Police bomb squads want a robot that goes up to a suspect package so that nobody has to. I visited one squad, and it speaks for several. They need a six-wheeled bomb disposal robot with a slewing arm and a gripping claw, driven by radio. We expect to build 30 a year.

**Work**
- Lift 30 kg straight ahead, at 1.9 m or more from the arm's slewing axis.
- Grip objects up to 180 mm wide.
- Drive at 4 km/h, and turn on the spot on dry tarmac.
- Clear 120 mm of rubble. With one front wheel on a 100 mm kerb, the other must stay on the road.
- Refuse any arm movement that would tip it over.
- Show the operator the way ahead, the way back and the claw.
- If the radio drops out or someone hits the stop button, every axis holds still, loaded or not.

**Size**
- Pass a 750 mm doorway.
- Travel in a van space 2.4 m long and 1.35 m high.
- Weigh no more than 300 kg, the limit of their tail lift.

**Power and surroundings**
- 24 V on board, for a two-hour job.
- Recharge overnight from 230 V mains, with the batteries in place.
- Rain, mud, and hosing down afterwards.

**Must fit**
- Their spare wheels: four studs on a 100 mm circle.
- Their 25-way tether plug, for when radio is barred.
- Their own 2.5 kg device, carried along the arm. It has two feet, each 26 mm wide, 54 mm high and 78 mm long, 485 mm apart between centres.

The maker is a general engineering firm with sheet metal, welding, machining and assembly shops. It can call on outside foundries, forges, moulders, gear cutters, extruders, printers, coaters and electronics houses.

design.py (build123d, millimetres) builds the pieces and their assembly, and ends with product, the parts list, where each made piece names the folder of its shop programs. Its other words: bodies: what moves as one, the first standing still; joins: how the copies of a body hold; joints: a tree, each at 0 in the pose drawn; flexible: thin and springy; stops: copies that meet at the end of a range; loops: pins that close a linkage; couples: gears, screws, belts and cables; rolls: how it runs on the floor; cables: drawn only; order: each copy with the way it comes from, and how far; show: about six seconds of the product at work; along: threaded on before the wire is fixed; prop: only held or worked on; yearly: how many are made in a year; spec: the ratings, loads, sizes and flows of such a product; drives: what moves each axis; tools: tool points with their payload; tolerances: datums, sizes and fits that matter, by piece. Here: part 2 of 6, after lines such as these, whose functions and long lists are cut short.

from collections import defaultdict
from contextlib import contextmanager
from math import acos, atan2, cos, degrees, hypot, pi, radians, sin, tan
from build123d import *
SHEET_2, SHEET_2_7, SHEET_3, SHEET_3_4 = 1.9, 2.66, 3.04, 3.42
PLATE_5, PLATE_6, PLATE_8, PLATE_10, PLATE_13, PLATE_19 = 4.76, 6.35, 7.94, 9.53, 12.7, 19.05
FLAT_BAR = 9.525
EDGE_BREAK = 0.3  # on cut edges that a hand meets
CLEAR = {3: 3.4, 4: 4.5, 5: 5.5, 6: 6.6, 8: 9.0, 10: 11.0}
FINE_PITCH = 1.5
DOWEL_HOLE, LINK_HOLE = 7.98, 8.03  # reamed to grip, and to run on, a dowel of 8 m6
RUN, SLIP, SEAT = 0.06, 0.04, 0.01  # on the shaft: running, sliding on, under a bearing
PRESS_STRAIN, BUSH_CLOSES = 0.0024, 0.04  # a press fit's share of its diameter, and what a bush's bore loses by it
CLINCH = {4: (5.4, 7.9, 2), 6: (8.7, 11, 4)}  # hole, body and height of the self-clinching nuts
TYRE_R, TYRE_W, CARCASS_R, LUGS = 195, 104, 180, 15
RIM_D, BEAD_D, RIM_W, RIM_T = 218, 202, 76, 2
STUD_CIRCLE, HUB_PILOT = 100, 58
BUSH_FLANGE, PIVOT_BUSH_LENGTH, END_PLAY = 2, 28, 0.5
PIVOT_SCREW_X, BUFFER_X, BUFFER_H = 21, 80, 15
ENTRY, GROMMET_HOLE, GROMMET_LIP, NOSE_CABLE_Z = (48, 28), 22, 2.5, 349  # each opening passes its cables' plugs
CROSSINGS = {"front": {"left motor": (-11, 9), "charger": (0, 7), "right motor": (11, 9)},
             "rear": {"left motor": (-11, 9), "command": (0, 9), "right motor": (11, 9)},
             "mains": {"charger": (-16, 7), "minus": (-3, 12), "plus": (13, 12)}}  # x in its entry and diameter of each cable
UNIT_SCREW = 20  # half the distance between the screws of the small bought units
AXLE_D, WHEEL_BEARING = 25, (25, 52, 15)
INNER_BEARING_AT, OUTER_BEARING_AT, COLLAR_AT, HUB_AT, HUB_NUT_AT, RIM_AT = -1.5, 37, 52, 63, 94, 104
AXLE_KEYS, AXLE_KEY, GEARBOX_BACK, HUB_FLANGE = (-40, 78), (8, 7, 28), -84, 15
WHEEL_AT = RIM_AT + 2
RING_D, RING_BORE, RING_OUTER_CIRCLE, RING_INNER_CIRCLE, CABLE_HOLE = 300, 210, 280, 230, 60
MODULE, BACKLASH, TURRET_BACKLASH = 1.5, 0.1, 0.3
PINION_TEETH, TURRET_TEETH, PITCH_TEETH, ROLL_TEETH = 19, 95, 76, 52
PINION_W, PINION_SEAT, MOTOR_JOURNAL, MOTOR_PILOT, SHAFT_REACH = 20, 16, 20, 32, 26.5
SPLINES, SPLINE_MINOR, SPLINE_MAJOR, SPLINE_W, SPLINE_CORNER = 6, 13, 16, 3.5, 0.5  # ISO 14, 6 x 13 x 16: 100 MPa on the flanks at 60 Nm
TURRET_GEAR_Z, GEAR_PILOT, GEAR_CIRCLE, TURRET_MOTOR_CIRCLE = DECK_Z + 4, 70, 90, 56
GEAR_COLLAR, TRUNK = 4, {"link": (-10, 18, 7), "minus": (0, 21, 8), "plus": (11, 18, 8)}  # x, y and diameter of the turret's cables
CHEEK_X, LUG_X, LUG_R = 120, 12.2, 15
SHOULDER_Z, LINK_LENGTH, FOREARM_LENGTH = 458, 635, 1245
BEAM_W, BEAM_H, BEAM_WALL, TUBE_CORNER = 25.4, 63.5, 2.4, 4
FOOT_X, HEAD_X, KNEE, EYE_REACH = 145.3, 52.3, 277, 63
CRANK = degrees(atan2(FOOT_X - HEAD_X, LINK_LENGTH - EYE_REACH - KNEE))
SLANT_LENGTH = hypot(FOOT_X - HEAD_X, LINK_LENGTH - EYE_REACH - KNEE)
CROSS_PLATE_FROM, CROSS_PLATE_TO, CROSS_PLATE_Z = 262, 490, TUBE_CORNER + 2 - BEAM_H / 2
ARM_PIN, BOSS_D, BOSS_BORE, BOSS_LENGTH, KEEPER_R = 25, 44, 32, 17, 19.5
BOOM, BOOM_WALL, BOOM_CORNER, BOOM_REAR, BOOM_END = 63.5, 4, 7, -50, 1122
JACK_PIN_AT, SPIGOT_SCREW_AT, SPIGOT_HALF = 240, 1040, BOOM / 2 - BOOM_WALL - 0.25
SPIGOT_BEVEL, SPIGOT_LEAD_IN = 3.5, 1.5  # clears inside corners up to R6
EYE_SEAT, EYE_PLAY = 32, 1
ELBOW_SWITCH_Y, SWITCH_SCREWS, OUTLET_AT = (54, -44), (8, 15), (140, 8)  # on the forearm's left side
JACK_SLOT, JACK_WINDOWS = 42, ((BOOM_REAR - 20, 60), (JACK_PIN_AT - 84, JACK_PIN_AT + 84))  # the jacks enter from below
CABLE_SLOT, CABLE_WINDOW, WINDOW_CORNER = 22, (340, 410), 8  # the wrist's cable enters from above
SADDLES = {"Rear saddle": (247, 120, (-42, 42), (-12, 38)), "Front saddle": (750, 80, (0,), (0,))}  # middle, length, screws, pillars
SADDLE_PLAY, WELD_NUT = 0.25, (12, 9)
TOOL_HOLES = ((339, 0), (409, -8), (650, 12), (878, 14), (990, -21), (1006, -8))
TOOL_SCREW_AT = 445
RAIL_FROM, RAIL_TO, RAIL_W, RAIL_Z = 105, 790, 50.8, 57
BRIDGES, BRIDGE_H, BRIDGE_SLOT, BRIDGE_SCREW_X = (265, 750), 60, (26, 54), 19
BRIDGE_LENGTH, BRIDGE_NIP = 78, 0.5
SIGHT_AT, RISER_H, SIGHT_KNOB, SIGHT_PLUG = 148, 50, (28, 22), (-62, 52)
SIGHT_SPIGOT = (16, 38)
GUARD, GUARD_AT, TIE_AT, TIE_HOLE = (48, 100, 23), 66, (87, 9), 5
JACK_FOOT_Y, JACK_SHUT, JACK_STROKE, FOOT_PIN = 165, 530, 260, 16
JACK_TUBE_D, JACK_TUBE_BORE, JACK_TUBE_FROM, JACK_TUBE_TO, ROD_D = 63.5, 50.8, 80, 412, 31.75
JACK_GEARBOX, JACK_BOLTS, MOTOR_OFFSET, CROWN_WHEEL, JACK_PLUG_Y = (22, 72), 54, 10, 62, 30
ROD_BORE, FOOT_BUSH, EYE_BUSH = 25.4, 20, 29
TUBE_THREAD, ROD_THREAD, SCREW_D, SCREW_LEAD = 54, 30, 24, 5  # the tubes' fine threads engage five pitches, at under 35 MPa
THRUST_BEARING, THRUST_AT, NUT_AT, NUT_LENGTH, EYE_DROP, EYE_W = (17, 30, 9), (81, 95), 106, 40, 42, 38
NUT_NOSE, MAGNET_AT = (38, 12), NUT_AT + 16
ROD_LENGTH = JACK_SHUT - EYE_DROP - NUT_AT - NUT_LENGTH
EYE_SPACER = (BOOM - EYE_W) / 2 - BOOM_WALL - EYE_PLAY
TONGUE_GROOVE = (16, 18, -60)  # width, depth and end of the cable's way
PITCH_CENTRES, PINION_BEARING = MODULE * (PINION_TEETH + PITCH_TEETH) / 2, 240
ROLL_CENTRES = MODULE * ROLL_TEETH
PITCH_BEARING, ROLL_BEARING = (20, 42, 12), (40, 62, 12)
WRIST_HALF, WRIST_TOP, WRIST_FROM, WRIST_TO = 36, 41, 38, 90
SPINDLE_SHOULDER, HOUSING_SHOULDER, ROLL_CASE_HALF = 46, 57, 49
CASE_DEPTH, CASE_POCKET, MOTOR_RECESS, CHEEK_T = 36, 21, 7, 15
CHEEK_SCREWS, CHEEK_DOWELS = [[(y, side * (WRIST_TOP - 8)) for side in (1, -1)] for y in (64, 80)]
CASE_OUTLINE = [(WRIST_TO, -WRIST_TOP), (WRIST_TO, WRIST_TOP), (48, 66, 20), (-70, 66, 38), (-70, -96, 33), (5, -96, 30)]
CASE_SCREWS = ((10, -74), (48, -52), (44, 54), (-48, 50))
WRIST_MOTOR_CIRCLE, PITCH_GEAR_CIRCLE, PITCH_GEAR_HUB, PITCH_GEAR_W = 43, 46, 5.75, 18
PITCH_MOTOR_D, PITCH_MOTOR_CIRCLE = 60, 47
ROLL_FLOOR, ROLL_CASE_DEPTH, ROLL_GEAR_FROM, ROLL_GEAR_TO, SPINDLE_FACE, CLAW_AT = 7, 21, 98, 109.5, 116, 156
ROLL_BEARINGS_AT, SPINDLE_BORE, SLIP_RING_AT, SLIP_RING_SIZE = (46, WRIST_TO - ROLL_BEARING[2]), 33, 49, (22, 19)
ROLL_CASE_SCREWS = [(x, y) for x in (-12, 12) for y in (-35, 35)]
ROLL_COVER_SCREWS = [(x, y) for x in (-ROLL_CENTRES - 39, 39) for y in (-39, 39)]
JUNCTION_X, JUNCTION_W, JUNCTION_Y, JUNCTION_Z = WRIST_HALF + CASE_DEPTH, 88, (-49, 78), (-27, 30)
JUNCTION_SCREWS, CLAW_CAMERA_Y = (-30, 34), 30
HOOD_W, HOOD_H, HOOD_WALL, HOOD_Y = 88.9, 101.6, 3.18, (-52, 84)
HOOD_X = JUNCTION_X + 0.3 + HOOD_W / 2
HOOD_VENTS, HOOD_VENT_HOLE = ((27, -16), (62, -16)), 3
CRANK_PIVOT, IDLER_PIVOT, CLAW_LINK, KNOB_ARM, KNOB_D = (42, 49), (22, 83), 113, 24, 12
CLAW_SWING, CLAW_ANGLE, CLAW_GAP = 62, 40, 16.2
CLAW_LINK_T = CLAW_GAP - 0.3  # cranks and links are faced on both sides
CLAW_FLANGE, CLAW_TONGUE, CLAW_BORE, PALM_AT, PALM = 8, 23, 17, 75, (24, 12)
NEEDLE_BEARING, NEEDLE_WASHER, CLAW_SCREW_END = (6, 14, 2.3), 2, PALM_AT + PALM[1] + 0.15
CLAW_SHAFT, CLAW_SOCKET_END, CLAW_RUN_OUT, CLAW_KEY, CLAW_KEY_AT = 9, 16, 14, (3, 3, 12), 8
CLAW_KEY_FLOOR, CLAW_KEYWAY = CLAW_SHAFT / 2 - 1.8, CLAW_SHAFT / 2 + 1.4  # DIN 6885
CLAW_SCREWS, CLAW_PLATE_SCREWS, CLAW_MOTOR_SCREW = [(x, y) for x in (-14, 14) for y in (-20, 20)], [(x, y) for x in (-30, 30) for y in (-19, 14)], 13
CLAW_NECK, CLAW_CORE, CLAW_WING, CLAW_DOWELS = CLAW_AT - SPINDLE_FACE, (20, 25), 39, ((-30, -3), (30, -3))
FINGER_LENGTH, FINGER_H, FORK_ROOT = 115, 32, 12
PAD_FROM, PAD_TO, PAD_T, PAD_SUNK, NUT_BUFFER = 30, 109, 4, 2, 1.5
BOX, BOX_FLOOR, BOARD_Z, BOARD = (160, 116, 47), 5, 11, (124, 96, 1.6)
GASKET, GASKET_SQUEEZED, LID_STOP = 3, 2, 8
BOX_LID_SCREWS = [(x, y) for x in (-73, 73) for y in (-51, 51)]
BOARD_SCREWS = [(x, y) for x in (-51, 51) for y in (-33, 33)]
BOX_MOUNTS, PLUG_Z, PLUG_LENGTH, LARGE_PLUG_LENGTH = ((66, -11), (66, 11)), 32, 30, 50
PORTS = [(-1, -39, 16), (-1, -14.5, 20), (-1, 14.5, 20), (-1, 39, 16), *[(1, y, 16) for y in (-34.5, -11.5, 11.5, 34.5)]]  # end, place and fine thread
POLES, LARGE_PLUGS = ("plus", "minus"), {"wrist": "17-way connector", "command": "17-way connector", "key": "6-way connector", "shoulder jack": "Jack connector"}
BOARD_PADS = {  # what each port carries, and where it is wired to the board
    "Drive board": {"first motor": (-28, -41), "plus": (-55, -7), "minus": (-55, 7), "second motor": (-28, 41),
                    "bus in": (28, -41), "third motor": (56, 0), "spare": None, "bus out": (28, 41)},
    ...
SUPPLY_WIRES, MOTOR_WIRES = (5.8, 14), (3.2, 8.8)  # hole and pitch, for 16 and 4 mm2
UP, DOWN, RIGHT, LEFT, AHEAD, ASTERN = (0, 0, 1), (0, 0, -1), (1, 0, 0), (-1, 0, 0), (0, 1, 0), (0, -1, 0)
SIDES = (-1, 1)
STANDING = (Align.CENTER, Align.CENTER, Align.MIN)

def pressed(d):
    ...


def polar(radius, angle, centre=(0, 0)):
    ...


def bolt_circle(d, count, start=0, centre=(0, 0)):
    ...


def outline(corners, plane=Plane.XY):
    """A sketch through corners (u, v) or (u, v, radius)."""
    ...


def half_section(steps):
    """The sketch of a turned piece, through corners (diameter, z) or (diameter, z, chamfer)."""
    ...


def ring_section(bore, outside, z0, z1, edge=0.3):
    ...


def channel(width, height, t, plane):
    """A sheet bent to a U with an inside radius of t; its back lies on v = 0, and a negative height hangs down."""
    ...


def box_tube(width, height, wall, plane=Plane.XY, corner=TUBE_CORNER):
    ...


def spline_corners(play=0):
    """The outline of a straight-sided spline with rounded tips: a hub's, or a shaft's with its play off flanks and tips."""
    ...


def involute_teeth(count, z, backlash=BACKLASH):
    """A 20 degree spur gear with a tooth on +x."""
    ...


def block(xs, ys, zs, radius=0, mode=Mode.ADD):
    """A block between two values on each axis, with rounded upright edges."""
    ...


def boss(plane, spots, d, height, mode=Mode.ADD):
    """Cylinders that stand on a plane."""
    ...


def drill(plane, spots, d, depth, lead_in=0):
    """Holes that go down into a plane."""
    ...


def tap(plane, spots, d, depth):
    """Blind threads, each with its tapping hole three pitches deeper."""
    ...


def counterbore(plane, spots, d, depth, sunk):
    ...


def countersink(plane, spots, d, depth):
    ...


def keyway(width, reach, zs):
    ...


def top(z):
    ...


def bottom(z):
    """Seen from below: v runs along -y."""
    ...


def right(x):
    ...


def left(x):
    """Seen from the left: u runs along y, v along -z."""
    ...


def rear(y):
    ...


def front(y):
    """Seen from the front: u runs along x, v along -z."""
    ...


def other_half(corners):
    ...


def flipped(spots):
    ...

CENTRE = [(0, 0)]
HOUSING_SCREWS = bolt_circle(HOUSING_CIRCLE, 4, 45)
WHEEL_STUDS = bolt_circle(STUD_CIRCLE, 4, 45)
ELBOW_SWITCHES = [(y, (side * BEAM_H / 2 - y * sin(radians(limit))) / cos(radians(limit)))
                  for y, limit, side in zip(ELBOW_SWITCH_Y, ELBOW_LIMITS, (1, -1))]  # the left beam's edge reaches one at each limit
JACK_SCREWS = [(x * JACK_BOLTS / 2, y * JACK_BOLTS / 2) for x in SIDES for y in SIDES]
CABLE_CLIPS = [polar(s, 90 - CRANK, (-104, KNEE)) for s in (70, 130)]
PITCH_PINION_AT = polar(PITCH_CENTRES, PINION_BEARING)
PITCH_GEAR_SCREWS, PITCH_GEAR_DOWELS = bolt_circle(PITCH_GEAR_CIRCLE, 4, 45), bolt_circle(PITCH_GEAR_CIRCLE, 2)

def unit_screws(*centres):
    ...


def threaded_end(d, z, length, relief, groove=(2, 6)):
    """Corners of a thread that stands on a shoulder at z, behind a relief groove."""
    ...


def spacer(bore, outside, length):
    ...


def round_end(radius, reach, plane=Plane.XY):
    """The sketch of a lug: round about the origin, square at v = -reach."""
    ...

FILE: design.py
def motor_seat():
    """A splined bore, with a recess for the washer and screw on the shaft's end."""
    drill(bottom(0), CENTRE, SPLINE_MINOR, PINION_W, lead_in=0.5)
    drill(top(PINION_W), CENTRE, 16.5, PINION_W - PINION_SEAT)
    extrude(outline(spline_corners()), PINION_W, mode=Mode.SUBTRACT)


def make_pinion():
    """Its rim, from the splines to the roots, is 1.25 tooth depths thick."""
    with BuildPart() as part:
        extrude(involute_teeth(PINION_TEETH, 0), PINION_W)
        motor_seat()
    return part.part


# ---------------------------------------------------------------- Upper link

def arm_pin(length, thread):
    with BuildPart() as part:
        revolve(half_section([(0, -6), (50, -6, 0.5), (50, 0), (ARM_PIN - RUN, 0), (ARM_PIN - RUN, length, 1),
                              *threaded_end(16, length, thread, 13)]), Axis.Z)
        drill(top(0), [(KEEPER_R, 0)], CLEAR[5], 6)
    return part.part


def make_shoulder_pin():
    return arm_pin(2 * FOOT_X + BEAM_W, 25)


def make_elbow_pin():
    return arm_pin(2 * HEAD_X + BEAM_W, 35)


def make_beam_eye():
    with BuildPart() as part:
        extrude(round_end(BEAM_H / 2, EYE_REACH), BEAM_W / 2, both=True)
        for face in (top(BEAM_W / 2), bottom(-BEAM_W / 2)):
            drill(face, CENTRE, ARM_PIN, BEAM_W, lead_in=0.6)
        drill(top(BEAM_W / 2), [(0, -KEEPER_R)], 5, BEAM_W)
    return part.part


def mitred_beam(length, start, end):
    """A beam along z whose ends lean by these angles."""
    with BuildPart() as part:
        extrude(box_tube(BEAM_W, BEAM_H, BEAM_WALL, top(-BEAM_W)), length + 2 * BEAM_W)
        ends = [(s * BEAM_W, z + s * BEAM_W * tan(radians(lean))) for z, lean, order in ((0, start, SIDES), (length, end, SIDES[::-1])) for s in order]
        extrude(outline(ends, Plane.XZ), BEAM_H, both=True, mode=Mode.INTERSECT)
    return part.part


def make_lower_beam():
    return mitred_beam(KNEE - EYE_REACH, 0, CRANK / 2)


def make_upper_beam():
    return mitred_beam(SLANT_LENGTH, -CRANK / 2, -CRANK)


def make_cross_plate():
    inside, knee = FOOT_X - BEAM_W / 2, KNEE - BEAM_W / 2 * tan(radians(CRANK / 2))
    edge = [(inside, CROSS_PLATE_FROM), (inside, knee), (inside - (CROSS_PLATE_TO - knee) * tan(radians(CRANK)), CROSS_PLATE_TO)]
    with BuildPart() as part:
        extrude(outline([(x, y - KNEE) for x, y in edge] + [(-x, y - KNEE) for x, y in edge[::-1]]), SHEET_3)
        drill(top(SHEET_3), [(x, y - KNEE) for x, y in CABLE_CLIPS], CLINCH[4][0], SHEET_3)
    return part.part


# ---------------------------------------------------------------- Screw jacks

def make_jack_foot():
    face, half = JACK_GEARBOX[0], LUG_X - END_PLAY
    with BuildPart() as part:
        block((-35, 35), (-35, 35), (LUG_R + 1, face))
        block((-half, half), (-17, 17), (-LUG_R - 1, LUG_R + 1), 3)
        drill(right(half), CENTRE, FOOT_BUSH, 2 * half, lead_in=0.5)
        drill(top(face), JACK_SCREWS, CLEAR[6], face - LUG_R - 1)
    return part.part


def make_foot_bush():
    return spacer(FOOT_PIN + BUSH_CLOSES, pressed(FOOT_BUSH), 2 * (LUG_X - END_PLAY))


def make_foot_pin():
    length = 2 * (LUG_X + PLATE_8)
    with BuildPart() as part:
        revolve(half_section([(0, -7), (22, -7, 0.5), (22, 0), (FOOT_PIN - RUN, 0), (FOOT_PIN - RUN, length, 0.5),
                              *threaded_end(10, length, 16, 7.7, (0, 3))]), Axis.Z)
        for side in SIDES:  # spanner flats
            block(sorted((side * 9.5, side * 12)), (-12, 12), (-7, 0), mode=Mode.SUBTRACT)
    return part.part


def make_bearing_carrier():
    """Its web lies between the two thrust bearings, and its mouth takes the locknut's deep socket of 33."""
    face, seat, end = JACK_GEARBOX[1], THRUST_BEARING[1] + 0.3, JACK_TUBE_FROM + 20
    web = THRUST_AT[0] + THRUST_BEARING[2], THRUST_AT[1]
    with BuildPart() as part:
        revolve(half_section([(seat, THRUST_AT[0], 0.5), (35, THRUST_AT[0]), (35, face - 3, 0.5), (40 - SLIP, face - 3, 0.5),
                              (40 - SLIP, face), (88, face), (88, JACK_TUBE_FROM, 0.5),
                              (51.5, JACK_TUBE_FROM), (51.5, JACK_TUBE_FROM + 4), (TUBE_THREAD, JACK_TUBE_FROM + 4), (TUBE_THREAD, end - 6, 1.2),
                              (44, end - 6), (44, end, 0.5), (seat, end, 0.5), (seat, web[1]), (19, web[1]), (19, web[0]), (seat, web[0])]), Axis.Z)
        drill(top(JACK_TUBE_FROM), JACK_SCREWS, CLEAR[6], JACK_TUBE_FROM - face)
    return part.part


def make_jack_tube():
    length, thread = JACK_TUBE_TO - JACK_TUBE_FROM, 18
    with BuildPart() as part:
        revolve(half_section([(TUBE_THREAD, 0), (JACK_TUBE_D, 0, 0.5), (JACK_TUBE_D, length, 0.5), (TUBE_THREAD, length),
                              (TUBE_THREAD, length - thread), (52.5, length - thread), (52.5, length - thread - 4), (JACK_TUBE_BORE, length - thread - 4),
                              (JACK_TUBE_BORE, thread + 4), (52.5, thread + 4), (52.5, thread), (TUBE_THREAD, thread)]), Axis.Z)
    return part.part


def make_jack_cap():
    """Guides the rod, holds its wiper, and is the nut's hard stop."""
    bore, recess = ROD_D + 0.25, NUT_NOSE[0] + 1
    with BuildPart() as part:
        revolve(half_section([(recess, -12, 0.8), (TUBE_THREAD, -12, 1.2), (TUBE_THREAD, -4), (51.5, -4), (51.5, 0), (JACK_TUBE_D, 0),
                              (JACK_TUBE_D, 7, 1.5), (40, 7, 0.5), (40, 2), (bore, 2), (bore, -5, 0.5), (recess, -5)]), Axis.Z)
    return part.part


def make_jack_rod():
    end = ROD_LENGTH
    with BuildPart() as part:
        revolve(half_section([(ROD_BORE, -11), (ROD_THREAD, -11, 1), (ROD_THREAD, -3), (28, -3), (28, 0), (ROD_D, 0), (ROD_D, end),
                              (28, end), (28, end + 3), (ROD_THREAD, end + 3), (ROD_THREAD, end + 11, 1), (ROD_BORE, end + 11)]), Axis.Z)
    return part.part


def make_rod_eye():
    with BuildPart() as part:
        extrude(round_end(20, EYE_DROP, Plane.YZ), EYE_W / 2, both=True)
        drill(right(EYE_W / 2), CENTRE, EYE_BUSH, EYE_W, lead_in=0.5)
        drill(bottom(-EYE_DROP), CENTRE, ROD_THREAD - FINE_PITCH, 19)
        drill(bottom(-EYE_DROP), CENTRE, ROD_THREAD, 14)
    return part.part


def make_eye_bush():
    return spacer(ARM_PIN + BUSH_CLOSES, pressed(EYE_BUSH), EYE_W)


def make_jack_pin():
    """Lies flush in the forearm, where the rear saddle shuts it in"""
    with BuildPart() as part:
        revolve(half_section([(0, 0), (ARM_PIN - RUN, 0, 0.5), (ARM_PIN - RUN, BOOM - 0.2, 0.5), (0, BOOM - 0.2)]), Axis.Z)
    return part.part


def make_eye_spacer():
    """Stands in the forearm's wall from inside; its weld lies in the chamfer and is dressed flush"""
    with BuildPart() as part:
        revolve(half_section([(ARM_PIN, -BOOM_WALL, 0.5), (EYE_SEAT, -BOOM_WALL, 1.5), (EYE_SEAT, 0), (EYE_SEAT + 4, 0), (EYE_SEAT + 4, EYE_SPACER, 2),
                              (ARM_PIN, EYE_SPACER, 0.5)]), Axis.Z)
    return part.part


# ---------------------------------------------------------------- Forearm, about the elbow pin

SADDLE_SCREWS = [(middle + y, 0) for middle, _, screws, _ in SADDLES.values() for y in screws]


def make_forearm():
    """The tube's seam lies on top, over the wrist tongue's groove."""
    half = BOOM / 2
    with BuildPart() as part:
        extrude(box_tube(BOOM, BOOM, BOOM_WALL, rear(BOOM_END), BOOM_CORNER), BOOM_END - BOOM_REAR)
        chamfer(part.edges().group_by(Axis.Y)[0], EDGE_BREAK)  # the open mouth
        for ys in JACK_WINDOWS:
            block((-JACK_SLOT / 2, JACK_SLOT / 2), ys, (-half, BOOM_WALL - half), WINDOW_CORNER, Mode.SUBTRACT)
        block((-CABLE_SLOT / 2, CABLE_SLOT / 2), CABLE_WINDOW, (half - BOOM_WALL, half), WINDOW_CORNER, Mode.SUBTRACT)
        drill(right(half), CENTRE, BOSS_D + 0.2, BOOM)
        drill(right(half), [(JACK_PIN_AT, 0)], EYE_SEAT + 0.2, BOOM)
        drill(right(half), [(SPIGOT_SCREW_AT, 0)], CLEAR[10], BOOM)
        drill(right(half), SADDLE_SCREWS, WELD_NUT[0] + 0.2, BOOM)
        drill(right(half), TOOL_HOLES, CLEAR[6], BOOM)
        drill(bottom(-half), [(0, -TOOL_SCREW_AT)], WELD_NUT[0] + 0.2, BOOM_WALL)
        drill(left(-half), flipped([(y, z + v) for y, z in ELBOW_SWITCHES for v in SWITCH_SCREWS]), 3, BOOM_WALL)
        drill(left(-half), flipped(unit_screws(OUTLET_AT)), 4, BOOM_WALL)
    return part.part


def make_weld_nut():
    """For a saddle's or a tool's screw; its weld lies in the chamfer and is dressed flush with the forearm"""
    d, length = WELD_NUT
    with BuildPart() as part:
        revolve(half_section([(6, -length), (d, -length), (d, 0, 1.5), (6, 0)]), Axis.Z)
    return part.part


def make_cable_guard():
    with BuildPart() as part:
        extrude(channel(GUARD[0], -GUARD[2], SHEET_2_7, Plane.XZ), GUARD[1] / 2, both=True)
        drill(right(GUARD[0] / 2), [(TIE_AT[0] - GUARD_AT, TIE_AT[1] - GUARD[2])], TIE_HOLE, SHEET_2_7)
    return part.part


def saddle(name):
    _, length, screws, _ = SADDLES[name]
    width = BOOM + 2 * (SADDLE_PLAY + SHEET_3)
    with BuildPart() as part:
        extrude(channel(width, -BOOM - SHEET_3, SHEET_3, Plane.XZ), length / 2, both=True)
        drill(right(width / 2), [(y, -BOOM / 2 - SHEET_3) for y in screws], CLEAR[6], width)
    return part.part


def make_rear_saddle():
    return saddle("Rear saddle")


def make_front_saddle():
    return saddle("Front saddle")


def make_pillar():
    height = RAIL_Z - BOOM / 2 - SHEET_3
    with BuildPart() as part:
        revolve(half_section([(6, 0), (22, 0, 0.5), (22, height, 0.5), (6, height)]), Axis.Z)
    return part.part


PILLARS = [(0, middle + y) for middle, _, _, pillars in SADDLES.values() for y in pillars]
SIGHT_SCREWS = [(s * BRIDGE_SCREW_X, -32) for s in SIDES]
STOP_PIN_Y = BRIDGES[0] + BRIDGE_LENGTH / 2 + 4


def make_accessory_rail():
    with BuildPart() as part:
        block((-RAIL_W / 2, RAIL_W / 2), (RAIL_FROM, RAIL_TO), (0, FLAT_BAR))
        countersink(top(FLAT_BAR), PILLARS, 6, FLAT_BAR)
        drill(top(FLAT_BAR), [(s * BRIDGE_SCREW_X, y) for s in SIDES for y in BRIDGES], 5, FLAT_BAR)
        drill(top(FLAT_BAR), [(x, SIGHT_AT + y) for x, y in SIGHT_SCREWS], 5, FLAT_BAR)
        drill(top(FLAT_BAR), [(0, STOP_PIN_Y)], DOWEL_HOLE, FLAT_BAR)  # the accessory's end stop
    return part.part


def make_accessory_bridge():
    """Its feet stay clear of the rail, so that its screws clamp the accessory."""
    ys = -BRIDGE_LENGTH / 2, BRIDGE_LENGTH / 2
    with BuildPart() as part:
        block((-RAIL_W / 2, RAIL_W / 2), ys, (BRIDGE_NIP, BRIDGE_H), 4)
        block((-BRIDGE_SLOT[0] / 2, BRIDGE_SLOT[0] / 2), ys, (0, BRIDGE_SLOT[1]), mode=Mode.SUBTRACT)
        counterbore(top(BRIDGE_H), [(s * BRIDGE_SCREW_X, 0) for s in SIDES], 5, BRIDGE_H, 19)
    return part.part


def make_camera_riser():
    """Its knob clamps the sight camera's spigot, once the camera is aimed."""
    with BuildPart() as part:
        block((-RAIL_W / 2, RAIL_W / 2), (-40, 74), (0, RISER_H), 5)
        counterbore(top(RISER_H), SIGHT_SCREWS, 5, RISER_H, 9)
        drill(top(RISER_H), [(0, SIGHT_KNOB[0])], SIGHT_SPIGOT[0], RISER_H)
        drill(right(RAIL_W / 2), [SIGHT_KNOB], 10, RAIL_W / 2)
    return part.part


TUBE_END = BOOM_END - FOREARM_LENGTH
CABLE_BAR_SCREWS = [(s * 20, TUBE_END + 8) for s in SIDES]


def make_wrist_tongue():
    """Plugs the forearm and carries the pitch shaft, which is its origin."""
    half, spigot, screw = BOOM / 2, SPIGOT_HALF, SPIGOT_SCREW_AT - FOREARM_LENGTH
    width, depth, end = TONGUE_GROOVE
    with BuildPart() as part:
        extrude(round_end(half, -TUBE_END, Plane(origin=(0, 0, 0), x_dir=DOWN, z_dir=RIGHT)), half, both=True)
        block((-spigot, spigot), (screw - 20, TUBE_END), (-spigot, spigot))
        chamfer(part.edges().group_by(Axis.Y)[0], SPIGOT_LEAD_IN)
        for x, z in ((x, z) for x in SIDES for z in SIDES):
            corner = [(x * (spigot - SPIGOT_BEVEL), z * spigot), (x * spigot, z * spigot), (x * spigot, z * (spigot - SPIGOT_BEVEL))]
            extrude(outline(corner, rear(TUBE_END)), BOOM_END, mode=Mode.SUBTRACT)
        block((-width / 2, width / 2), (screw - 40, end), (half - depth, half), width / 2 - 1, Mode.SUBTRACT)
        for ys in ((screw + 16, TUBE_END - 6), (TUBE_END + 18, -42)):  # lightening
            block((-21, 21), ys, (-half, 8), 8, Mode.SUBTRACT)
        drill(right(half), CENTRE, ARM_PIN, BOOM, lead_in=0.6)
        tap(right(half), PITCH_GEAR_SCREWS, 6, 15)
        drill(right(half), PITCH_GEAR_DOWELS, DOWEL_HOLE, 17)
        for face in (right(spigot), left(-spigot)):
            tap(face, [(screw, 0)], 10, 19)
        tap(top(half), CABLE_BAR_SCREWS, 5, 12)
    return part.part


def make_cable_bar():
    with BuildPart() as part:
        block((-40, 40), (-7.9375, 7.9375), (0, 25.4))
        counterbore(top(25.4), [(x, 0) for x, _ in CABLE_BAR_SCREWS], 5, 25.4, 5.4)
    return part.part


# ---------------------------------------------------------------- Wrist

def make_pitch_shaft():
    z0, z1, (d, _, width) = -WRIST_HALF, WRIST_HALF + CASE_POCKET, PITCH_BEARING
    with BuildPart() as part:
        revolve(half_section([(0, z0 - width), (d + SEAT, z0 - width, 0.8), (d + SEAT, z0), (pressed(ARM_PIN), z0, 0.6), (pressed(ARM_PIN), BOOM / 2 - 1),
                              (ARM_PIN - SLIP, BOOM / 2), (ARM_PIN - SLIP, z1, 0.6), (d + SEAT, z1), (d + SEAT, z1 + width, 0.8), (0, z1 + width)]), Axis.Z)
    return part.part


PITCH_GEAR_TURN = PINION_BEARING % (360 / PITCH_TEETH)


def make_pitch_gear():
    width = PITCH_GEAR_HUB + PITCH_GEAR_W
    face = top(width).rotated((0, 0, -PITCH_GEAR_TURN))
    with BuildPart() as part:
        boss(top(0), CENTRE, 62, PITCH_GEAR_HUB)
        extrude(involute_teeth(PITCH_TEETH, PITCH_GEAR_HUB), PITCH_GEAR_W)
        drill(bottom(0), CENTRE, ARM_PIN, width, lead_in=0.5)
        counterbore(face, PITCH_GEAR_SCREWS, 6, width, 7)
        drill(face, PITCH_GEAR_DOWELS, DOWEL_HOLE, width)
    return part.part


def make_pitch_case():
    """The wrist's right cheek; z = 0 is its open side."""
    _, seat, width = PITCH_BEARING
    with BuildSketch() as room:
        Circle(MODULE * (PITCH_TEETH + 2) / 2 + 1.5)
        with Locations(PITCH_PINION_AT):
            Circle(PITCH_MOTOR_CIRCLE / 2 + 5.5)
    with BuildPart() as part:
        extrude(outline(CASE_OUTLINE), CASE_DEPTH)
        extrude(room.sketch, CASE_POCKET, mode=Mode.SUBTRACT)
        drill(bottom(CASE_POCKET), CENTRE, seat - SEAT, width, lead_in=0.5)
        drill(bottom(CASE_POCKET), CENTRE, 34, CASE_DEPTH)
        drill(top(CASE_DEPTH), [PITCH_PINION_AT], PITCH_MOTOR_D + 1, MOTOR_RECESS)
        drill(top(CASE_DEPTH), [PITCH_PINION_AT], MOTOR_PILOT, CASE_DEPTH)
        counterbore(bottom(CASE_POCKET), flipped(bolt_circle(PITCH_MOTOR_CIRCLE, 4, 45, PITCH_PINION_AT)), 5, CASE_DEPTH, 4.5)
        counterbore(top(CASE_DEPTH), CHEEK_SCREWS, 8, CASE_DEPTH, 18)
        drill(bottom(0), CHEEK_DOWELS, LINK_HOLE, CASE_DEPTH)
        tap(bottom(0), flipped(CASE_SCREWS), 3, 8)
        drill(top(CASE_DEPTH), [(y, 0) for y in JUNCTION_SCREWS], 6, CASE_DEPTH - CASE_POCKET)
    return part.part


def make_pitch_cover():
    with BuildPart() as part:
        extrude(outline(CASE_OUTLINE), SHEET_3)
        block((WRIST_FROM - 0.5, WRIST_TO), (-WRIST_TOP - 0.5, WRIST_TOP + 0.5), (0, SHEET_3), mode=Mode.SUBTRACT)
        block((WRIST_TO - 10, WRIST_TO), (-60, 60), (0, SHEET_3), mode=Mode.SUBTRACT)
        drill(top(SHEET_3), CENTRE, 63, SHEET_3)
        countersink(bottom(0), flipped(CASE_SCREWS), 3, SHEET_3)
    return part.part


def make_wrist_cheek():
    _, seat, width = PITCH_BEARING
    with BuildPart() as part:
        extrude(outline([(-30, -30, 28), (WRIST_FROM, -WRIST_TOP, 20), (WRIST_TO, -WRIST_TOP), (WRIST_TO, WRIST_TOP),
                         (WRIST_FROM, WRIST_TOP, 20), (-30, 30, 28)]), -CHEEK_T)
        drill(top(0), CENTRE, seat - SEAT, width, lead_in=0.5)
        drill(top(0), CENTRE, 34, width + 1)
        drill(top(0), CHEEK_DOWELS, LINK_HOLE, CHEEK_T)
        counterbore(bottom(-CHEEK_T), CHEEK_SCREWS, 8, CHEEK_T, 8)
    return part.part

def make_roll_housing():
    """Its z axis is the roll axis; 30 kg in the claw put 3.4 kN on the front bearing, whose static rating is 9.9 kN."""
    length = WRIST_TO - WRIST_FROM
    with BuildPart() as part:
        block((-WRIST_HALF, WRIST_HALF), (-WRIST_TOP, WRIST_TOP), (WRIST_FROM, WRIST_TO))
        drill(top(WRIST_TO), CENTRE, ROLL_BEARING[1], WRIST_TO - ROLL_BEARINGS_AT[0], lead_in=0.5)
        drill(top(WRIST_TO), CENTRE, HOUSING_SHOULDER, length)
        tap(top(WRIST_TO), ROLL_CASE_SCREWS, 6, 15)
        for face, sign in ((right(WRIST_HALF), 1), (left(-WRIST_HALF), -1)):
            tap(face, [(v, sign * u) for u, v in CHEEK_SCREWS], 8, 15)
            drill(face, [(v, sign * u) for u, v in CHEEK_DOWELS], DOWEL_HOLE, 12)
    return part.part


def roll_case_outline(z0, z1):
    block((-ROLL_CENTRES - ROLL_CASE_HALF, ROLL_CASE_HALF), (-ROLL_CASE_HALF, ROLL_CASE_HALF), (z0, z1), 14)


def make_roll_case():
    """z = 0 lies on the roll housing, and holds its front bearing."""
    motor = (-ROLL_CENTRES, 0)
    with BuildPart() as part:
        roll_case_outline(0, ROLL_CASE_DEPTH)
        boss(top(-MOTOR_RECESS), [motor], 52, MOTOR_RECESS)
        drill(top(ROLL_CASE_DEPTH), [(0, 0), motor], 2 * (ROLL_CASE_HALF - 4), ROLL_CASE_DEPTH - ROLL_FLOOR)
        drill(top(ROLL_FLOOR), CENTRE, HOUSING_SHOULDER, ROLL_FLOOR)
        drill(top(ROLL_FLOOR), [motor], MOTOR_PILOT, ROLL_FLOOR + MOTOR_RECESS)
        counterbore(top(ROLL_FLOOR), bolt_circle(WRIST_MOTOR_CIRCLE, 4, 45, motor), 4, ROLL_FLOOR + MOTOR_RECESS, 6)
        countersink(top(ROLL_FLOOR), ROLL_CASE_SCREWS, 6, ROLL_FLOOR)
        tap(top(ROLL_CASE_DEPTH), ROLL_COVER_SCREWS, 4, 10)
    return part.part


def make_roll_cover():
    with BuildPart() as part:
        roll_case_outline(0, SHEET_2)
        drill(top(SHEET_2), CENTRE, 61, SHEET_2)
        drill(top(SHEET_2), ROLL_COVER_SCREWS, CLEAR[4], SHEET_2)
    return part.part


def make_roll_spindle():
    """Hollow for the slip ring and the claw motor's tail; its gear is cut on it."""
    d, groove, end = ROLL_BEARING[0] + SEAT, ROLL_BEARINGS_AT[0], WRIST_FROM + 4
    with BuildPart() as part:
        revolve(half_section([(0, end), (d, end, 0.6), (d, groove - 1.85), (38.5, groove - 1.85), (38.5, groove), (d, groove), (d, WRIST_TO),
                              (SPINDLE_SHOULDER, WRIST_TO), (SPINDLE_SHOULDER, ROLL_GEAR_FROM), (60, ROLL_GEAR_FROM),
                              (60, SPINDLE_FACE, 0.5), (0, SPINDLE_FACE)]), Axis.Z)
        extrude(involute_teeth(ROLL_TEETH, ROLL_GEAR_FROM), ROLL_GEAR_TO - ROLL_GEAR_FROM)
        drill(top(SPINDLE_FACE), CENTRE, SPINDLE_BORE, SPINDLE_FACE - end, lead_in=0.5)
        tap(top(SPINDLE_FACE), CLAW_SCREWS, 5, 10)
    return part.part


def make_spindle_spacer():
    return spacer(ROLL_BEARING[0] + 0.2, SPINDLE_SHOULDER, ROLL_BEARINGS_AT[1] - ROLL_BEARINGS_AT[0] - ROLL_BEARING[2])


def make_housing_spacer():
    return spacer(HOUSING_SHOULDER, ROLL_BEARING[1] - 0.2, ROLL_BEARINGS_AT[1] - ROLL_BEARINGS_AT[0] - ROLL_BEARING[2])


def make_slip_ring_holder():
    """Shuts the roll housing's rear, and holds the slip ring on the axis inside the spindle."""
    seat, end, flange, spigot = SLIP_RING_SIZE[0] + 0.1, SLIP_RING_AT + 12, HOUSING_SHOULDER + 4, HOUSING_SHOULDER - 0.1
    with BuildPart() as part:
        revolve(half_section([(19, WRIST_FROM - 1, 2), (flange, WRIST_FROM - 1, 0.3), (flange, WRIST_FROM), (spigot, WRIST_FROM), (spigot, WRIST_FROM + 3, 0.5),
                              (28, WRIST_FROM + 3), (28, end, 0.5), (seat, end, 0.5), (seat, SLIP_RING_AT), (19, SLIP_RING_AT)]), Axis.Z)
    return part.part


def make_roll_gear():
    hub = PINION_W - (ROLL_GEAR_TO - ROLL_GEAR_FROM)
    with BuildPart() as part:
        boss(top(0), CENTRE, 24, hub)
        extrude(involute_teeth(ROLL_TEETH, hub), PINION_W - hub)
        motor_seat()
    return part.part


CLAW_CAMERA_SCREWS = [(HOOD_X, CLAW_CAMERA_Y + s * UNIT_SCREW) for s in SIDES]
JUNCTION_REAR_PLUGS = [(JUNCTION_X + 28, 0), (JUNCTION_X + 64, 0)]
JUNCTION_FLOOR_PLUGS = [(JUNCTION_X + 70, 28), (JUNCTION_X + 20, 56), (JUNCTION_X + 70, 56)]


def make_junction_box():
    """Carries the claw's camera and lamp; the pitch axis is its x axis."""
    (y0, y1), (z0, z1), x1 = JUNCTION_Y, JUNCTION_Z, JUNCTION_X + JUNCTION_W
    with BuildPart() as part:
        block((JUNCTION_X, x1), JUNCTION_Y, JUNCTION_Z, 3)
        block((JUNCTION_X + 6, x1 - 4), (y0 + 6, y1 - 6), (z0 + 7, z1), 7, Mode.SUBTRACT)
        boss(top(z0), CLAW_CAMERA_SCREWS, 14, z1 - z0)
        drill(top(z1), CLAW_CAMERA_SCREWS, CLEAR[6], z1 - z0)
        drill(left(JUNCTION_X), [(y, 0) for y in JUNCTION_SCREWS], CLEAR[6], 6)
        drill(right(x1), [(y, 0) for y in JUNCTION_SCREWS], 8, 4)  # for the key
        for spot, d in zip(JUNCTION_REAR_PLUGS, (20, 16)):
            drill(rear(y0), [spot], d, 6)
        drill(front(y1), [(HOOD_X, 0)], 16, 6)
        drill(top(z0 + 7), JUNCTION_FLOOR_PLUGS, 16, 7)
    return part.part


def make_camera_hood():
    with BuildPart() as part:
        extrude(box_tube(HOOD_W, HOOD_H, HOOD_WALL, rear(HOOD_Y[1])), HOOD_Y[1] - HOOD_Y[0])
        drill(bottom(-HOOD_H / 2), [(0, -y) for _, y in CLAW_CAMERA_SCREWS], CLEAR[5], HOOD_WALL)
        drill(right(HOOD_W / 2), HOOD_VENTS, HOOD_VENT_HOLE, HOOD_WALL)
    return part.part


def make_hood_back():
    with BuildPart() as part:
        block((-HOOD_W / 2, HOOD_W / 2), (-HOOD_H / 2, HOOD_H / 2), (0, PLATE_5), TUBE_CORNER)
        drill(top(PLATE_5), CENTRE, 16, PLATE_5)
    return part.part


def make_hood_window():
    x, y = HOOD_W / 2 - HOOD_WALL - 0.1, HOOD_H / 2 - HOOD_WALL - 0.1
    with BuildPart() as part:
        block((-x, x), (-y, y), (0, 5), 1)
    return part.part


# ---------------------------------------------------------------- Claw

def make_claw_base():
    """Its z axis is the roll axis; its core holds the motor, and its two wings carry the claw plates."""
    flange, core = CLAW_FLANGE - CLAW_NECK, CLAW_CORE[0]
    with BuildPart() as part:
        block((-CLAW_WING, CLAW_WING), (-33, 33), (-CLAW_NECK - 2, flange), 10)
        extrude(outline([(-core - 8, -CLAW_NECK), (core + 8, -CLAW_NECK), (core + 8, flange), (core, flange, 7), (core, CLAW_FLANGE),
                         (-core, CLAW_FLANGE), (-core, flange, 7), (-core - 8, flange)], Plane.XZ), CLAW_CORE[1], both=True)
        for side in SIDES:
            block(sorted((side * (CLAW_BORE / 2 + 0.3), side * CLAW_WING)), (-CLAW_GAP / 2, CLAW_GAP / 2), (flange, CLAW_TONGUE))
        drill(bottom(-CLAW_NECK - 2), CENTRE, 60.2, 2)
        drill(bottom(-CLAW_NECK), CENTRE, SPINDLE_BORE, CLAW_NECK)
        drill(top(CLAW_FLANGE), CENTRE, CLAW_BORE, CLAW_FLANGE)
        drill(top(CLAW_FLANGE), CLAW_SCREWS, CLEAR[5], CLAW_FLANGE + CLAW_NECK)
        counterbore(top(CLAW_TONGUE), [(s * CLAW_MOTOR_SCREW, 0) for s in SIDES], 3, CLAW_TONGUE, CLAW_TONGUE - 7)
        drill(rear(-CLAW_GAP / 2), CLAW_PLATE_SCREWS, CLEAR[6], CLAW_GAP)
        drill(rear(-CLAW_GAP / 2), CLAW_DOWELS, DOWEL_HOLE, CLAW_GAP)
    return part.part


def make_claw_plate():
    tail = CLAW_FLANGE - CLAW_NECK + 0.5
    edge = [(CLAW_CORE[0] + 1, CLAW_FLANGE + 1, 2), (CLAW_CORE[0] + 1, tail, 7), (CLAW_WING, tail, 2), (CLAW_WING, 20, 10), (53, 40, 10), (53, 56, 10), (30, 95, 10)]
    with BuildPart() as part:
        extrude(outline(edge + [(-x, y, r) for x, y, r in edge[::-1]]), PLATE_6)
        block((-PALM[0] / 2 - 0.1, PALM[0] / 2 + 0.1), (PALM_AT - 0.1, PALM_AT + PALM[1]), (0, PLATE_6), mode=Mode.SUBTRACT)
        drill(top(PLATE_6), CLAW_PLATE_SCREWS, CLEAR[6], PLATE_6)
        drill(top(PLATE_6), CLAW_DOWELS, DOWEL_HOLE, PLATE_6)
        drill(top(PLATE_6), [(s * x, y) for s in SIDES for x, y in (CRANK_PIVOT, IDLER_PIVOT)], DOWEL_HOLE, PLATE_6)
    return part.part


def make_thrust_block():
    """Sits in the windows of both claw plates; a needle bearing in it takes the screw's thrust when the claw grips."""
    half = CLAW_GAP / 2 + PLATE_6
    with BuildPart() as part:
        block((-PALM[0] / 2, PALM[0] / 2), (-half, half), (0, PALM[1]))
        drill(top(PALM[1]), CENTRE, 6, PALM[1])
        drill(bottom(0), CENTRE, NEEDLE_BEARING[1] + 0.5, NEEDLE_BEARING[2] + NEEDLE_WASHER)
    return part.part


def make_claw_screw():
    """Keyed to the motor's shaft, with 80 MPa on the key at a stall; the keyway is slotted into a cross hole."""
    socket = CLAW_BORE - 1
    with BuildPart() as part:
        revolve(half_section([(CLAW_SHAFT, 2, 0.3), (socket, 2, 0.5), (socket, CLAW_TONGUE - 3), (7.7, CLAW_TONGUE - 3), (7.7, CLAW_TONGUE), (10, CLAW_TONGUE),
                              (10, PALM_AT, 0.6), (6 - RUN, PALM_AT), (6 - RUN, CLAW_SCREW_END), *threaded_end(5, CLAW_SCREW_END, 8.5, 3.9, (0, 1.5)),
                              (0, CLAW_SOCKET_END), (CLAW_SHAFT, CLAW_SOCKET_END)]), Axis.Z)
        drill(right(socket / 2), [(0, CLAW_RUN_OUT)], CLAW_KEY[0] + 0.5, socket / 2)
        keyway(CLAW_KEY[0], CLAW_KEYWAY, (0, CLAW_RUN_OUT))
    return part.part


def make_claw_nut():
    """Slides between the claw plates; the cranks' knobs lie in its notches."""
    half, notch = CLAW_GAP / 2 - 0.15, KNOB_D / 2 + 0.1
    with BuildPart() as part:
        block((-23, 23), (-half, half), (-12, 12))
        for side in SIDES:
            extrude(outline([(side * 23, -notch), (side * 11, -notch, 5.5), (side * 11, notch, 5.5), (side * 23, notch)], Plane.XZ),
                    half, both=True, mode=Mode.SUBTRACT)
        drill(top(12), CENTRE, 10, 24)
    return part.part


def make_nut_buffer():
    """Meets the thrust block when the claw is open, so that the nut cannot lock against it."""
    with BuildPart() as part:
        block((-PALM[0] / 2, PALM[0] / 2), (-7.5, 7.5), (0, NUT_BUFFER), 1)
        drill(top(NUT_BUFFER), CENTRE, 11, NUT_BUFFER)
    return part.part


def claw_link(knob):
    with BuildSketch() as shape:
        with Locations((0, CLAW_LINK / 2)):
            SlotCenterToCenter(CLAW_LINK, 16, rotation=90)
        if knob:
            heading = 180 + CLAW_SWING / 2
            Rectangle(KNOB_ARM, 8.6, rotation=heading, align=(Align.MIN, Align.CENTER))
            with Locations(polar(KNOB_ARM, heading)):
                Circle(KNOB_D / 2)
    with BuildPart() as part:
        extrude(shape.sketch, CLAW_LINK_T / 2, both=True)
        drill(top(CLAW_LINK_T / 2), [(0, 0), (0, CLAW_LINK)], LINK_HOLE, CLAW_LINK_T)
    return part.part


def make_claw_crank():
    return claw_link(knob=True)


def make_claw_link():
    return claw_link(knob=False)


HEEL = CRANK_PIVOT[0] - IDLER_PIVOT[0], CRANK_PIVOT[1] - IDLER_PIVOT[1]


def make_finger():
    """About the inner link's pin; the pads meet when the links point straight ahead."""
    jaw, half = PAD_T - PAD_SUNK - IDLER_PIVOT[0], FINGER_H / 2
    with BuildPart() as part:
        extrude(outline([(jaw, 14, 8), (HEEL[0] - 6, HEEL[1] - 11, 8), (HEEL[0] + 13, HEEL[1] - 11, 8), (12, 30, 40),
                         (jaw + 10, FINGER_LENGTH, 4), (jaw, FINGER_LENGTH)]), half, both=True)
        block((jaw, 40), (HEEL[1] - 12, FORK_ROOT), (-CLAW_GAP / 2, CLAW_GAP / 2), mode=Mode.SUBTRACT)
        block((jaw, jaw + PAD_SUNK), (PAD_FROM, PAD_TO), (-half, half), mode=Mode.SUBTRACT)
        drill(top(half), [(0, 0), HEEL], DOWEL_HOLE, FINGER_H)
    return part.part


def make_jaw_pad():
    """Bonded into the finger's rebate; its slots run across the load's fall, and wipe oil away."""
    length = PAD_TO - PAD_FROM - 0.4
    with BuildPart() as part:
        with BuildSketch():
            RectangleRounded(length, FINGER_H, 1)
            with GridLocations(37, 8, 2, 3):
                SlotOverall(31, 3, mode=Mode.SUBTRACT)
        extrude(amount=PAD_T)
    return part.part


# ---------------------------------------------------------------- Control boxes

def box_wall(floor, height):
    x, y = BOX[0] / 2, BOX[1] / 2
    block((-x, x), (-y, y), (0, height), 6)
    block((6 - x, x - 6), (3 - y, y - 3), (floor, height), 22, Mode.SUBTRACT)


def make_control_box():
    """The lid bears on four stops, which squeeze its gasket by a third."""
    rim = BOX[2] - GASKET_SQUEEZED
    with BuildPart() as part:
        box_wall(BOX_FLOOR, rim)
        boss(top(rim), BOX_LID_SCREWS, LID_STOP, GASKET_SQUEEZED)
        boss(top(BOX_FLOOR), BOARD_SCREWS, 7, BOARD_Z - BOX_FLOOR)
        tap(top(BOARD_Z), BOARD_SCREWS, 3, 7.5)
        tap(top(BOX[2]), BOX_LID_SCREWS, 4, 10)
        drill(top(BOX_FLOOR), BOX_MOUNTS, 5, BOX_FLOOR)
        for end, y, d in PORTS:  # M16 x 1.5 and M20 x 1.5 panel sockets
            drill(right(BOX[0] / 2 if end > 0 else 0), [(y, PLUG_Z)], d, BOX[0] / 2)
    return part.part


def make_box_gasket():
    with BuildPart() as part:
        box_wall(0, GASKET)
        drill(top(GASKET), BOX_LID_SCREWS, LID_STOP, GASKET)
    return part.part


def make_box_lid():
    with BuildPart() as part:
        block((-BOX[0] / 2, BOX[0] / 2), (-BOX[1] / 2, BOX[1] / 2), (0, SHEET_3), 6)
        drill(top(SHEET_3), BOX_LID_SCREWS, CLEAR[4], SHEET_3)
    return part.part


def bare_board(name, pairs):
    """With a hole for each supply wire, and two for each pair of thinner wires, which is given with its angle."""
    pads = BOARD_PADS[name]
    with BuildPart() as part:
        block((-BOARD[0] / 2, BOARD[0] / 2), (-BOARD[1] / 2, BOARD[1] / 2), (0, BOARD[2]))
        drill(top(BOARD[2]), BOARD_SCREWS, 3.2, BOARD[2])
        for pole in (port for port in pads if port in POLES):
            drill(top(BOARD[2]), [pads[pole]], SUPPLY_WIRES[0], BOARD[2])
        for pair, angle in pairs.items():
            drill(top(BOARD[2]), bolt_circle(MOTOR_WIRES[1], 2, angle, pads[pair]), MOTOR_WIRES[0], BOARD[2])
    return part.part


def make_drive_board():
    return bare_board("Drive board", {"first motor": 0, "second motor": 0, "third motor": 90})


def make_arm_board():
    return bare_board("Arm board", {"shoulder jack": 0, "elbow jack": 0})


def make_camera_board():
    return bare_board("Camera board", {"supply": 0, "turret": 0})


# ---------------------------------------------------------------- Standard parts

def hexagon(across_flats, z0, z1, mode=Mode.ADD):
    extrude(outline(bolt_circle(across_flats / cos(pi / 6), 6), top(z0)), z1 - z0, mode=mode)


def shank(d, length):
    return [(0, -length), (d, -length, min(0.12 * d, 0.6))]


def make_cap_screw(d, length):
    head, key = {3: (5.5, 2.5), 4: (7, 3), 5: (8.5, 4), 6: (10, 5), 8: (13, 6), 10: (16, 8)}[d]
    with BuildPart() as part:
        revolve(half_section([*shank(d, length), (d, 0), (head, 0), (head, d, d / 12), (0, d)]), Axis.Z)
        hexagon(key, 0.45 * d, d, Mode.SUBTRACT)
    return part.part


def make_button_screw(d, length):
    head, key = {4: (7.6, 2.5), 5: (9.5, 3), 6: (10.5, 4), 8: (14, 5), 10: (17.5, 6)}[d]
    with BuildPart() as part:
        revolve(half_section([*shank(d, length), (d, 0), (0, 0)]), Axis.Z)
        revolve(outline([(0, 0), (head / 2, 0), (head / 2, 0.55 * d, 0.5 * d), (0, 0.55 * d)], Plane.XZ), Axis.Z)
        hexagon(key, 0.2 * d, d, Mode.SUBTRACT)
    return part.part


def make_sunk_screw(d, length):
    with BuildPart() as part:
        revolve(half_section([*shank(d, length), (d, -0.62 * d), (2.24 * d, 0), (0, 0)]), Axis.Z)
        hexagon({3: 2, 6: 4}[d], -0.4 * d, 0, Mode.SUBTRACT)
    return part.part


def make_stud(d, length):
    with BuildPart() as part:
        revolve(half_section([*shank(d, length), (d, 0), (0, 0)]), Axis.Z)
    return part.part


def make_nut(d, height, collar=0):
    across_flats = {5: 8, 6: 10, 8: 13, 10: 16, 16: 24}[d]
    with BuildPart() as part:
        hexagon(across_flats, 0, height)
        revolve(ring_section(d - 4, 1.16 * across_flats, 0, height, 0.07 * across_flats), Axis.Z, mode=Mode.INTERSECT)
        if collar:
            boss(top(height), CENTRE, 0.88 * across_flats, collar)
        drill(top(height + collar), CENTRE, d, height + collar)
    return part.part


def make_clinch_nut(d):
    hole, body, height = CLINCH[d]
    with BuildPart() as part:
        revolve(half_section([(d, -0.9), (hole, -0.9), (hole, 0), (body, 0), (body, height), (d, height)]), Axis.Z)
    return part.part


def make_bearing_locknut():
    """Slotted for a lugged socket."""
    with BuildPart() as part:
        revolve(half_section([(17, 0), (28, 0, 0.5), (28, 7.6, 1), (17, 7.6)]), Axis.Z)
        with PolarLocations(14, 4):
            Box(4, 4, 7.6, align=STANDING, mode=Mode.SUBTRACT)
    return part.part


def make_ring(bore, outside, width):
    """A washer, a seal or one ring of a bearing."""
    with BuildPart() as part:
        boss(top(0), CENTRE, outside, width)
        drill(top(width), CENTRE, bore, width)
    return part.part


def make_inner_ring(bore, outside, width):
    with BuildPart() as part:
        revolve(ring_section(bore, bore + 0.32 * (outside - bore), 0, width), Axis.Z)
    return part.part


def make_outer_ring(bore, outside, width):
    with BuildPart() as part:
        revolve(ring_section(bore + 0.32 * (outside - bore) + 0.1, outside, 0, width), Axis.Z)
    return part.part


def make_snap_ring():
    with BuildPart() as part:
        revolve(outline([(19.25, 0), (21.5, 0), (21.5, 1.75), (19.25, 1.75)], Plane.XZ), Axis.Z, 350)
    return part.part


def make_dowel(length):
    with BuildPart() as part:
        revolve(half_section([(0, 0), (8, 0, 0.8), (8, length, 0.8), (0, length)]), Axis.Z)
    return part.part


def make_key(width, height, length):
    with BuildPart() as part:
        with BuildSketch(Plane.YZ):
            SlotOverall(length, width, rotation=90)
        extrude(amount=height)
    return part.part


def make_grommet(wall, hole, cables):
    """Slit from the side, and tight in its hole and on each cable (x, diameter)."""
    with BuildPart() as part:
        revolve(half_section([(0, -wall - 2), (hole + 3, -wall - 2, 1), (hole + 3, -wall), (hole + 2, -wall),
                              (hole + 2, 0), (hole + 6, 0), (hole + 6, GROMMET_LIP, 1), (0, GROMMET_LIP)]), Axis.Z)
        for x, d in cables:
            drill(top(GROMMET_LIP), [(x, 0)], d, GROMMET_LIP + wall + 2)
    return part.part


def make_cable_entry(cables, wall):
    """Split along its row of holes, each of which grips its cable."""
    with BuildPart() as part:
        for z, height, lip in ((-wall - 2, 2, 3), (-wall, wall, 0), (0, GROMMET_LIP, 6)):
            with BuildSketch(top(z)):
                SlotOverall(ENTRY[0] + lip, ENTRY[1] + lip)
            extrude(amount=height)
        for x, d in CROSSINGS[cables].values():
            drill(top(GROMMET_LIP), [(x, 0)], d, GROMMET_LIP + wall + 2)
    return part.part


def make_breather(hole, wall, barb=2):
    """A drain valve, a membrane vent or a blind grommet, which snaps into its hole; its inside is left out"""
    with BuildPart() as part:
        revolve(half_section([(0, -wall - 1), (hole + barb, -wall - 1, 0.3 * barb), (hole + barb, -wall), (hole, -wall),
                              (hole, 0), (hole + 3, 0), (hole + 3, 1.5, 0.6), (0, 1.5)]), Axis.Z)
    return part.part


def make_turret_grommet():
    """A split plug that caps the turret gear's collar, tight on the three trunk cables."""
    with BuildPart() as part:
        revolve(half_section([(0, -7), (CABLE_HOLE + 2.4, -7, 2), (CABLE_HOLE + 2.4, 0), (GEAR_PILOT, 0), (GEAR_PILOT, 2, 0.8), (0, 2)]), Axis.Z)
        for x, y, d in TRUNK.values():
            drill(top(2), [(x, y)], d, 9)
    return part.part


def make_earth_lug():
    """Its barrel points along -x."""
    with BuildPart() as part:
        boss(top(0), CENTRE, 9, 0.8)
        block((-9, 0), (-1.5, 1.5), (0, 0.8))
        boss(left(-7), [(0, -2)], 4.4, 9)
        drill(top(0.8), CENTRE, 5.3, 0.8)
    return part.part


def make_cable_clip():
    """Its screw stands at the origin, and two cables run through it along y."""
    with BuildPart() as part:
        extrude(outline([(5, 0), (5, 2), (-5, 2), (-5, 12, 4), (-24, 12, 6), (-24, 0, 5)], Plane.XZ), 6, both=True)
        for x, d in ((-18, 9), (-9.7, 7)):
            drill(rear(-6), [(x, 6)], d, 12)
        drill(top(2), CENTRE, CLEAR[4], 2)
    return part.part


def make_buffer():
    with BuildPart() as part:
        revolve(half_section([*shank(6, 12), (6, 0), (25, 0), (25, BUFFER_H, 1.5), (0, BUFFER_H)]), Axis.Z)
    return part.part


def make_hub_cap():
    with BuildPart() as part:
        revolve(half_section([(38, -6), (42.4, -6, 0.6), (42.4, 0), (56, 0), (56, 3, 1.5), (0, 3), (0, 1), (38, 1)]), Axis.Z)
    return part.part


def make_port_plug():
    with BuildPart() as part:
        revolve(half_section([*shank(16, 7), (16, 0), (0, 0)]), Axis.Z)
        hexagon(19, 0, 3)
    return part.part


def make_blanking_plug():
    with BuildPart() as part:
        revolve(half_section([(0, -4), (8.8, -4, 0.8), (8.8, 0), (12, 0), (12, 1, 0.5), (0, 1)]), Axis.Z)
    return part.part


def make_gap_pad():
    """Leads the board's heat into the box's floor."""
    with BuildPart() as part:
        block((-45, 45), (-45, 45), (0, BOARD_Z - BOX_FLOOR + 1))
    return part.part


def make_connector(d, shell=19, length=PLUG_LENGTH):
    """A panel socket on a thread of d, with its keyed plug and boot."""
    with BuildPart() as part:
        revolve(half_section([*shank(d, 7), (d, 5), (shell, 5, 0.5), (shell, length / 2, 0.5), (shell - 4, length / 2), (shell - 4, length - 8),
                              (shell - 7, length), (0, length)]), Axis.Z)
        hexagon({16: 19, 20: 22}[d], 0, 3)
    return part.part


def make_large_connector():
    return make_connector(20, 26, LARGE_PLUG_LENGTH)


# ---------------------------------------------------------------- Bought units

def tyre_lug(side):
    half = TYRE_W / 2
    across = [(TYRE_R + 2, -12), (CARCASS_R - 5, -12), (CARCASS_R - 5, 24), (164, 42), (146, half - 5), (158, half), (TYRE_R - 12, half), (TYRE_R + 2, 10)]
    from_above = [(-30, -5), (-14, -8), (16, 24), (27, half + 3), (6, half + 3), (-1, 28)]
    with BuildPart() as lug:
        extrude(outline(across if side > 0 else other_half(across), Plane.XZ), 40, both=True)
        extrude(outline(from_above if side > 0 else other_half(from_above), Plane.YZ), 2 * TYRE_R, mode=Mode.INTERSECT)
        Cylinder(TYRE_R, 2 * TYRE_W, rotation=(0, 0, 180), mode=Mode.INTERSECT)
    return lug.part


def make_tyre():
    """Its axis is z, and its lugs point the way it turns about -z."""
    bead, seat, half = RIM_W / 2 - RIM_T, BEAD_D / 2, TYRE_W / 2
    outside = [(seat, bead), (RIM_D / 2 + 1, bead), (126, half - 2, 26), (CARCASS_R, half - 2, 38)]
    inside = [(CARCASS_R - 6, half - 8, 32), (127, half - 8, 20), (RIM_D / 2 + 2, bead - 7), (seat, bead - 7)]
    with BuildPart() as part:
        revolve(outline([*outside, *other_half(outside), *other_half(inside), *inside], Plane.XZ), Axis.Z)
        for side in SIDES:
            lug = tyre_lug(side)
            with PolarLocations(0, LUGS, side * 90 / LUGS):
                add(lug)
    return part.part


def make_rim():
    """Its disc lies on the hub at z = -2."""
    half, seat, t, disc = RIM_W / 2, BEAD_D / 2, RIM_T, RIM_AT - WHEEL_AT
    edge = [(seat - 9, 10, 4), (seat, 20, 4), (seat, half - t), (RIM_D / 2, half - t), (RIM_D / 2, half, 1.5),
            (seat - t, half, 4), (seat - t, 21, 4), (seat - 9 - t, 11, 4)]
    with BuildPart() as part:
        revolve(outline(edge + other_half(edge), Plane.XZ), Axis.Z)
        revolve(outline([(HUB_PILOT / 2, disc), (64, disc, 6), (73, disc + 6, 6), (seat - 10, disc + 1), (seat - 10, disc + 4),
                         (72.5, disc + 9.2, 8), (63, disc + 3, 4), (HUB_PILOT / 2, disc + 3)], Plane.XZ), Axis.Z)
        with BuildSketch(top(disc + 3)), PolarLocations(STUD_CIRCLE / 2, 4):  # ribs between the studs
            SlotOverall(42, 16, rotation=90)
        extrude(amount=5, taper=35)
        drill(top(disc + 3), WHEEL_STUDS, CLEAR[10], 3)
        boss(Plane(origin=(0, seat - 7, 15), z_dir=(0, -1, 1)), CENTRE, 8, 24)  # valve
    return part.part


def make_wheel_gearmotor():
    """Right-angle gearbox, motor and brake; z = 0 is the outside of the wall that carries it."""
    face, axis = -PLATE_5, -44
    with BuildPart() as part:
        block((-42, 42), (-42, 42), (GEARBOX_BACK + 1, face), 14)
        revolve(half_section([(44, face), (WHEEL_BEARING[1] - 0.1, face), (WHEEL_BEARING[1] - 0.1, INNER_BEARING_AT, 0.5), (44, INNER_BEARING_AT)]), Axis.Z)
        boss(right(30), [(0, axis)], 76, 135)
        boss(right(165), [(0, axis)], 66, 26)
        block((130, 160), (-14, 14), (axis - 50, axis - 30), 3)  # plug
        drill(top(0), CENTRE, 33.1, -GEARBOX_BACK)
        drill(top(face), HOUSING_SCREWS, 8, 18)
    return part.part


def hollow_shaft(bore, outside, zs, key_width, key_reach):
    with BuildPart() as part:
        revolve(ring_section(bore, outside, *zs), Axis.Z)
        keyway(key_width, key_reach, zs)
    return part.part


def make_wheel_output():
    return hollow_shaft(AXLE_D, 33, (GEARBOX_BACK, INNER_BEARING_AT), 8, AXLE_D / 2 + 3.1)
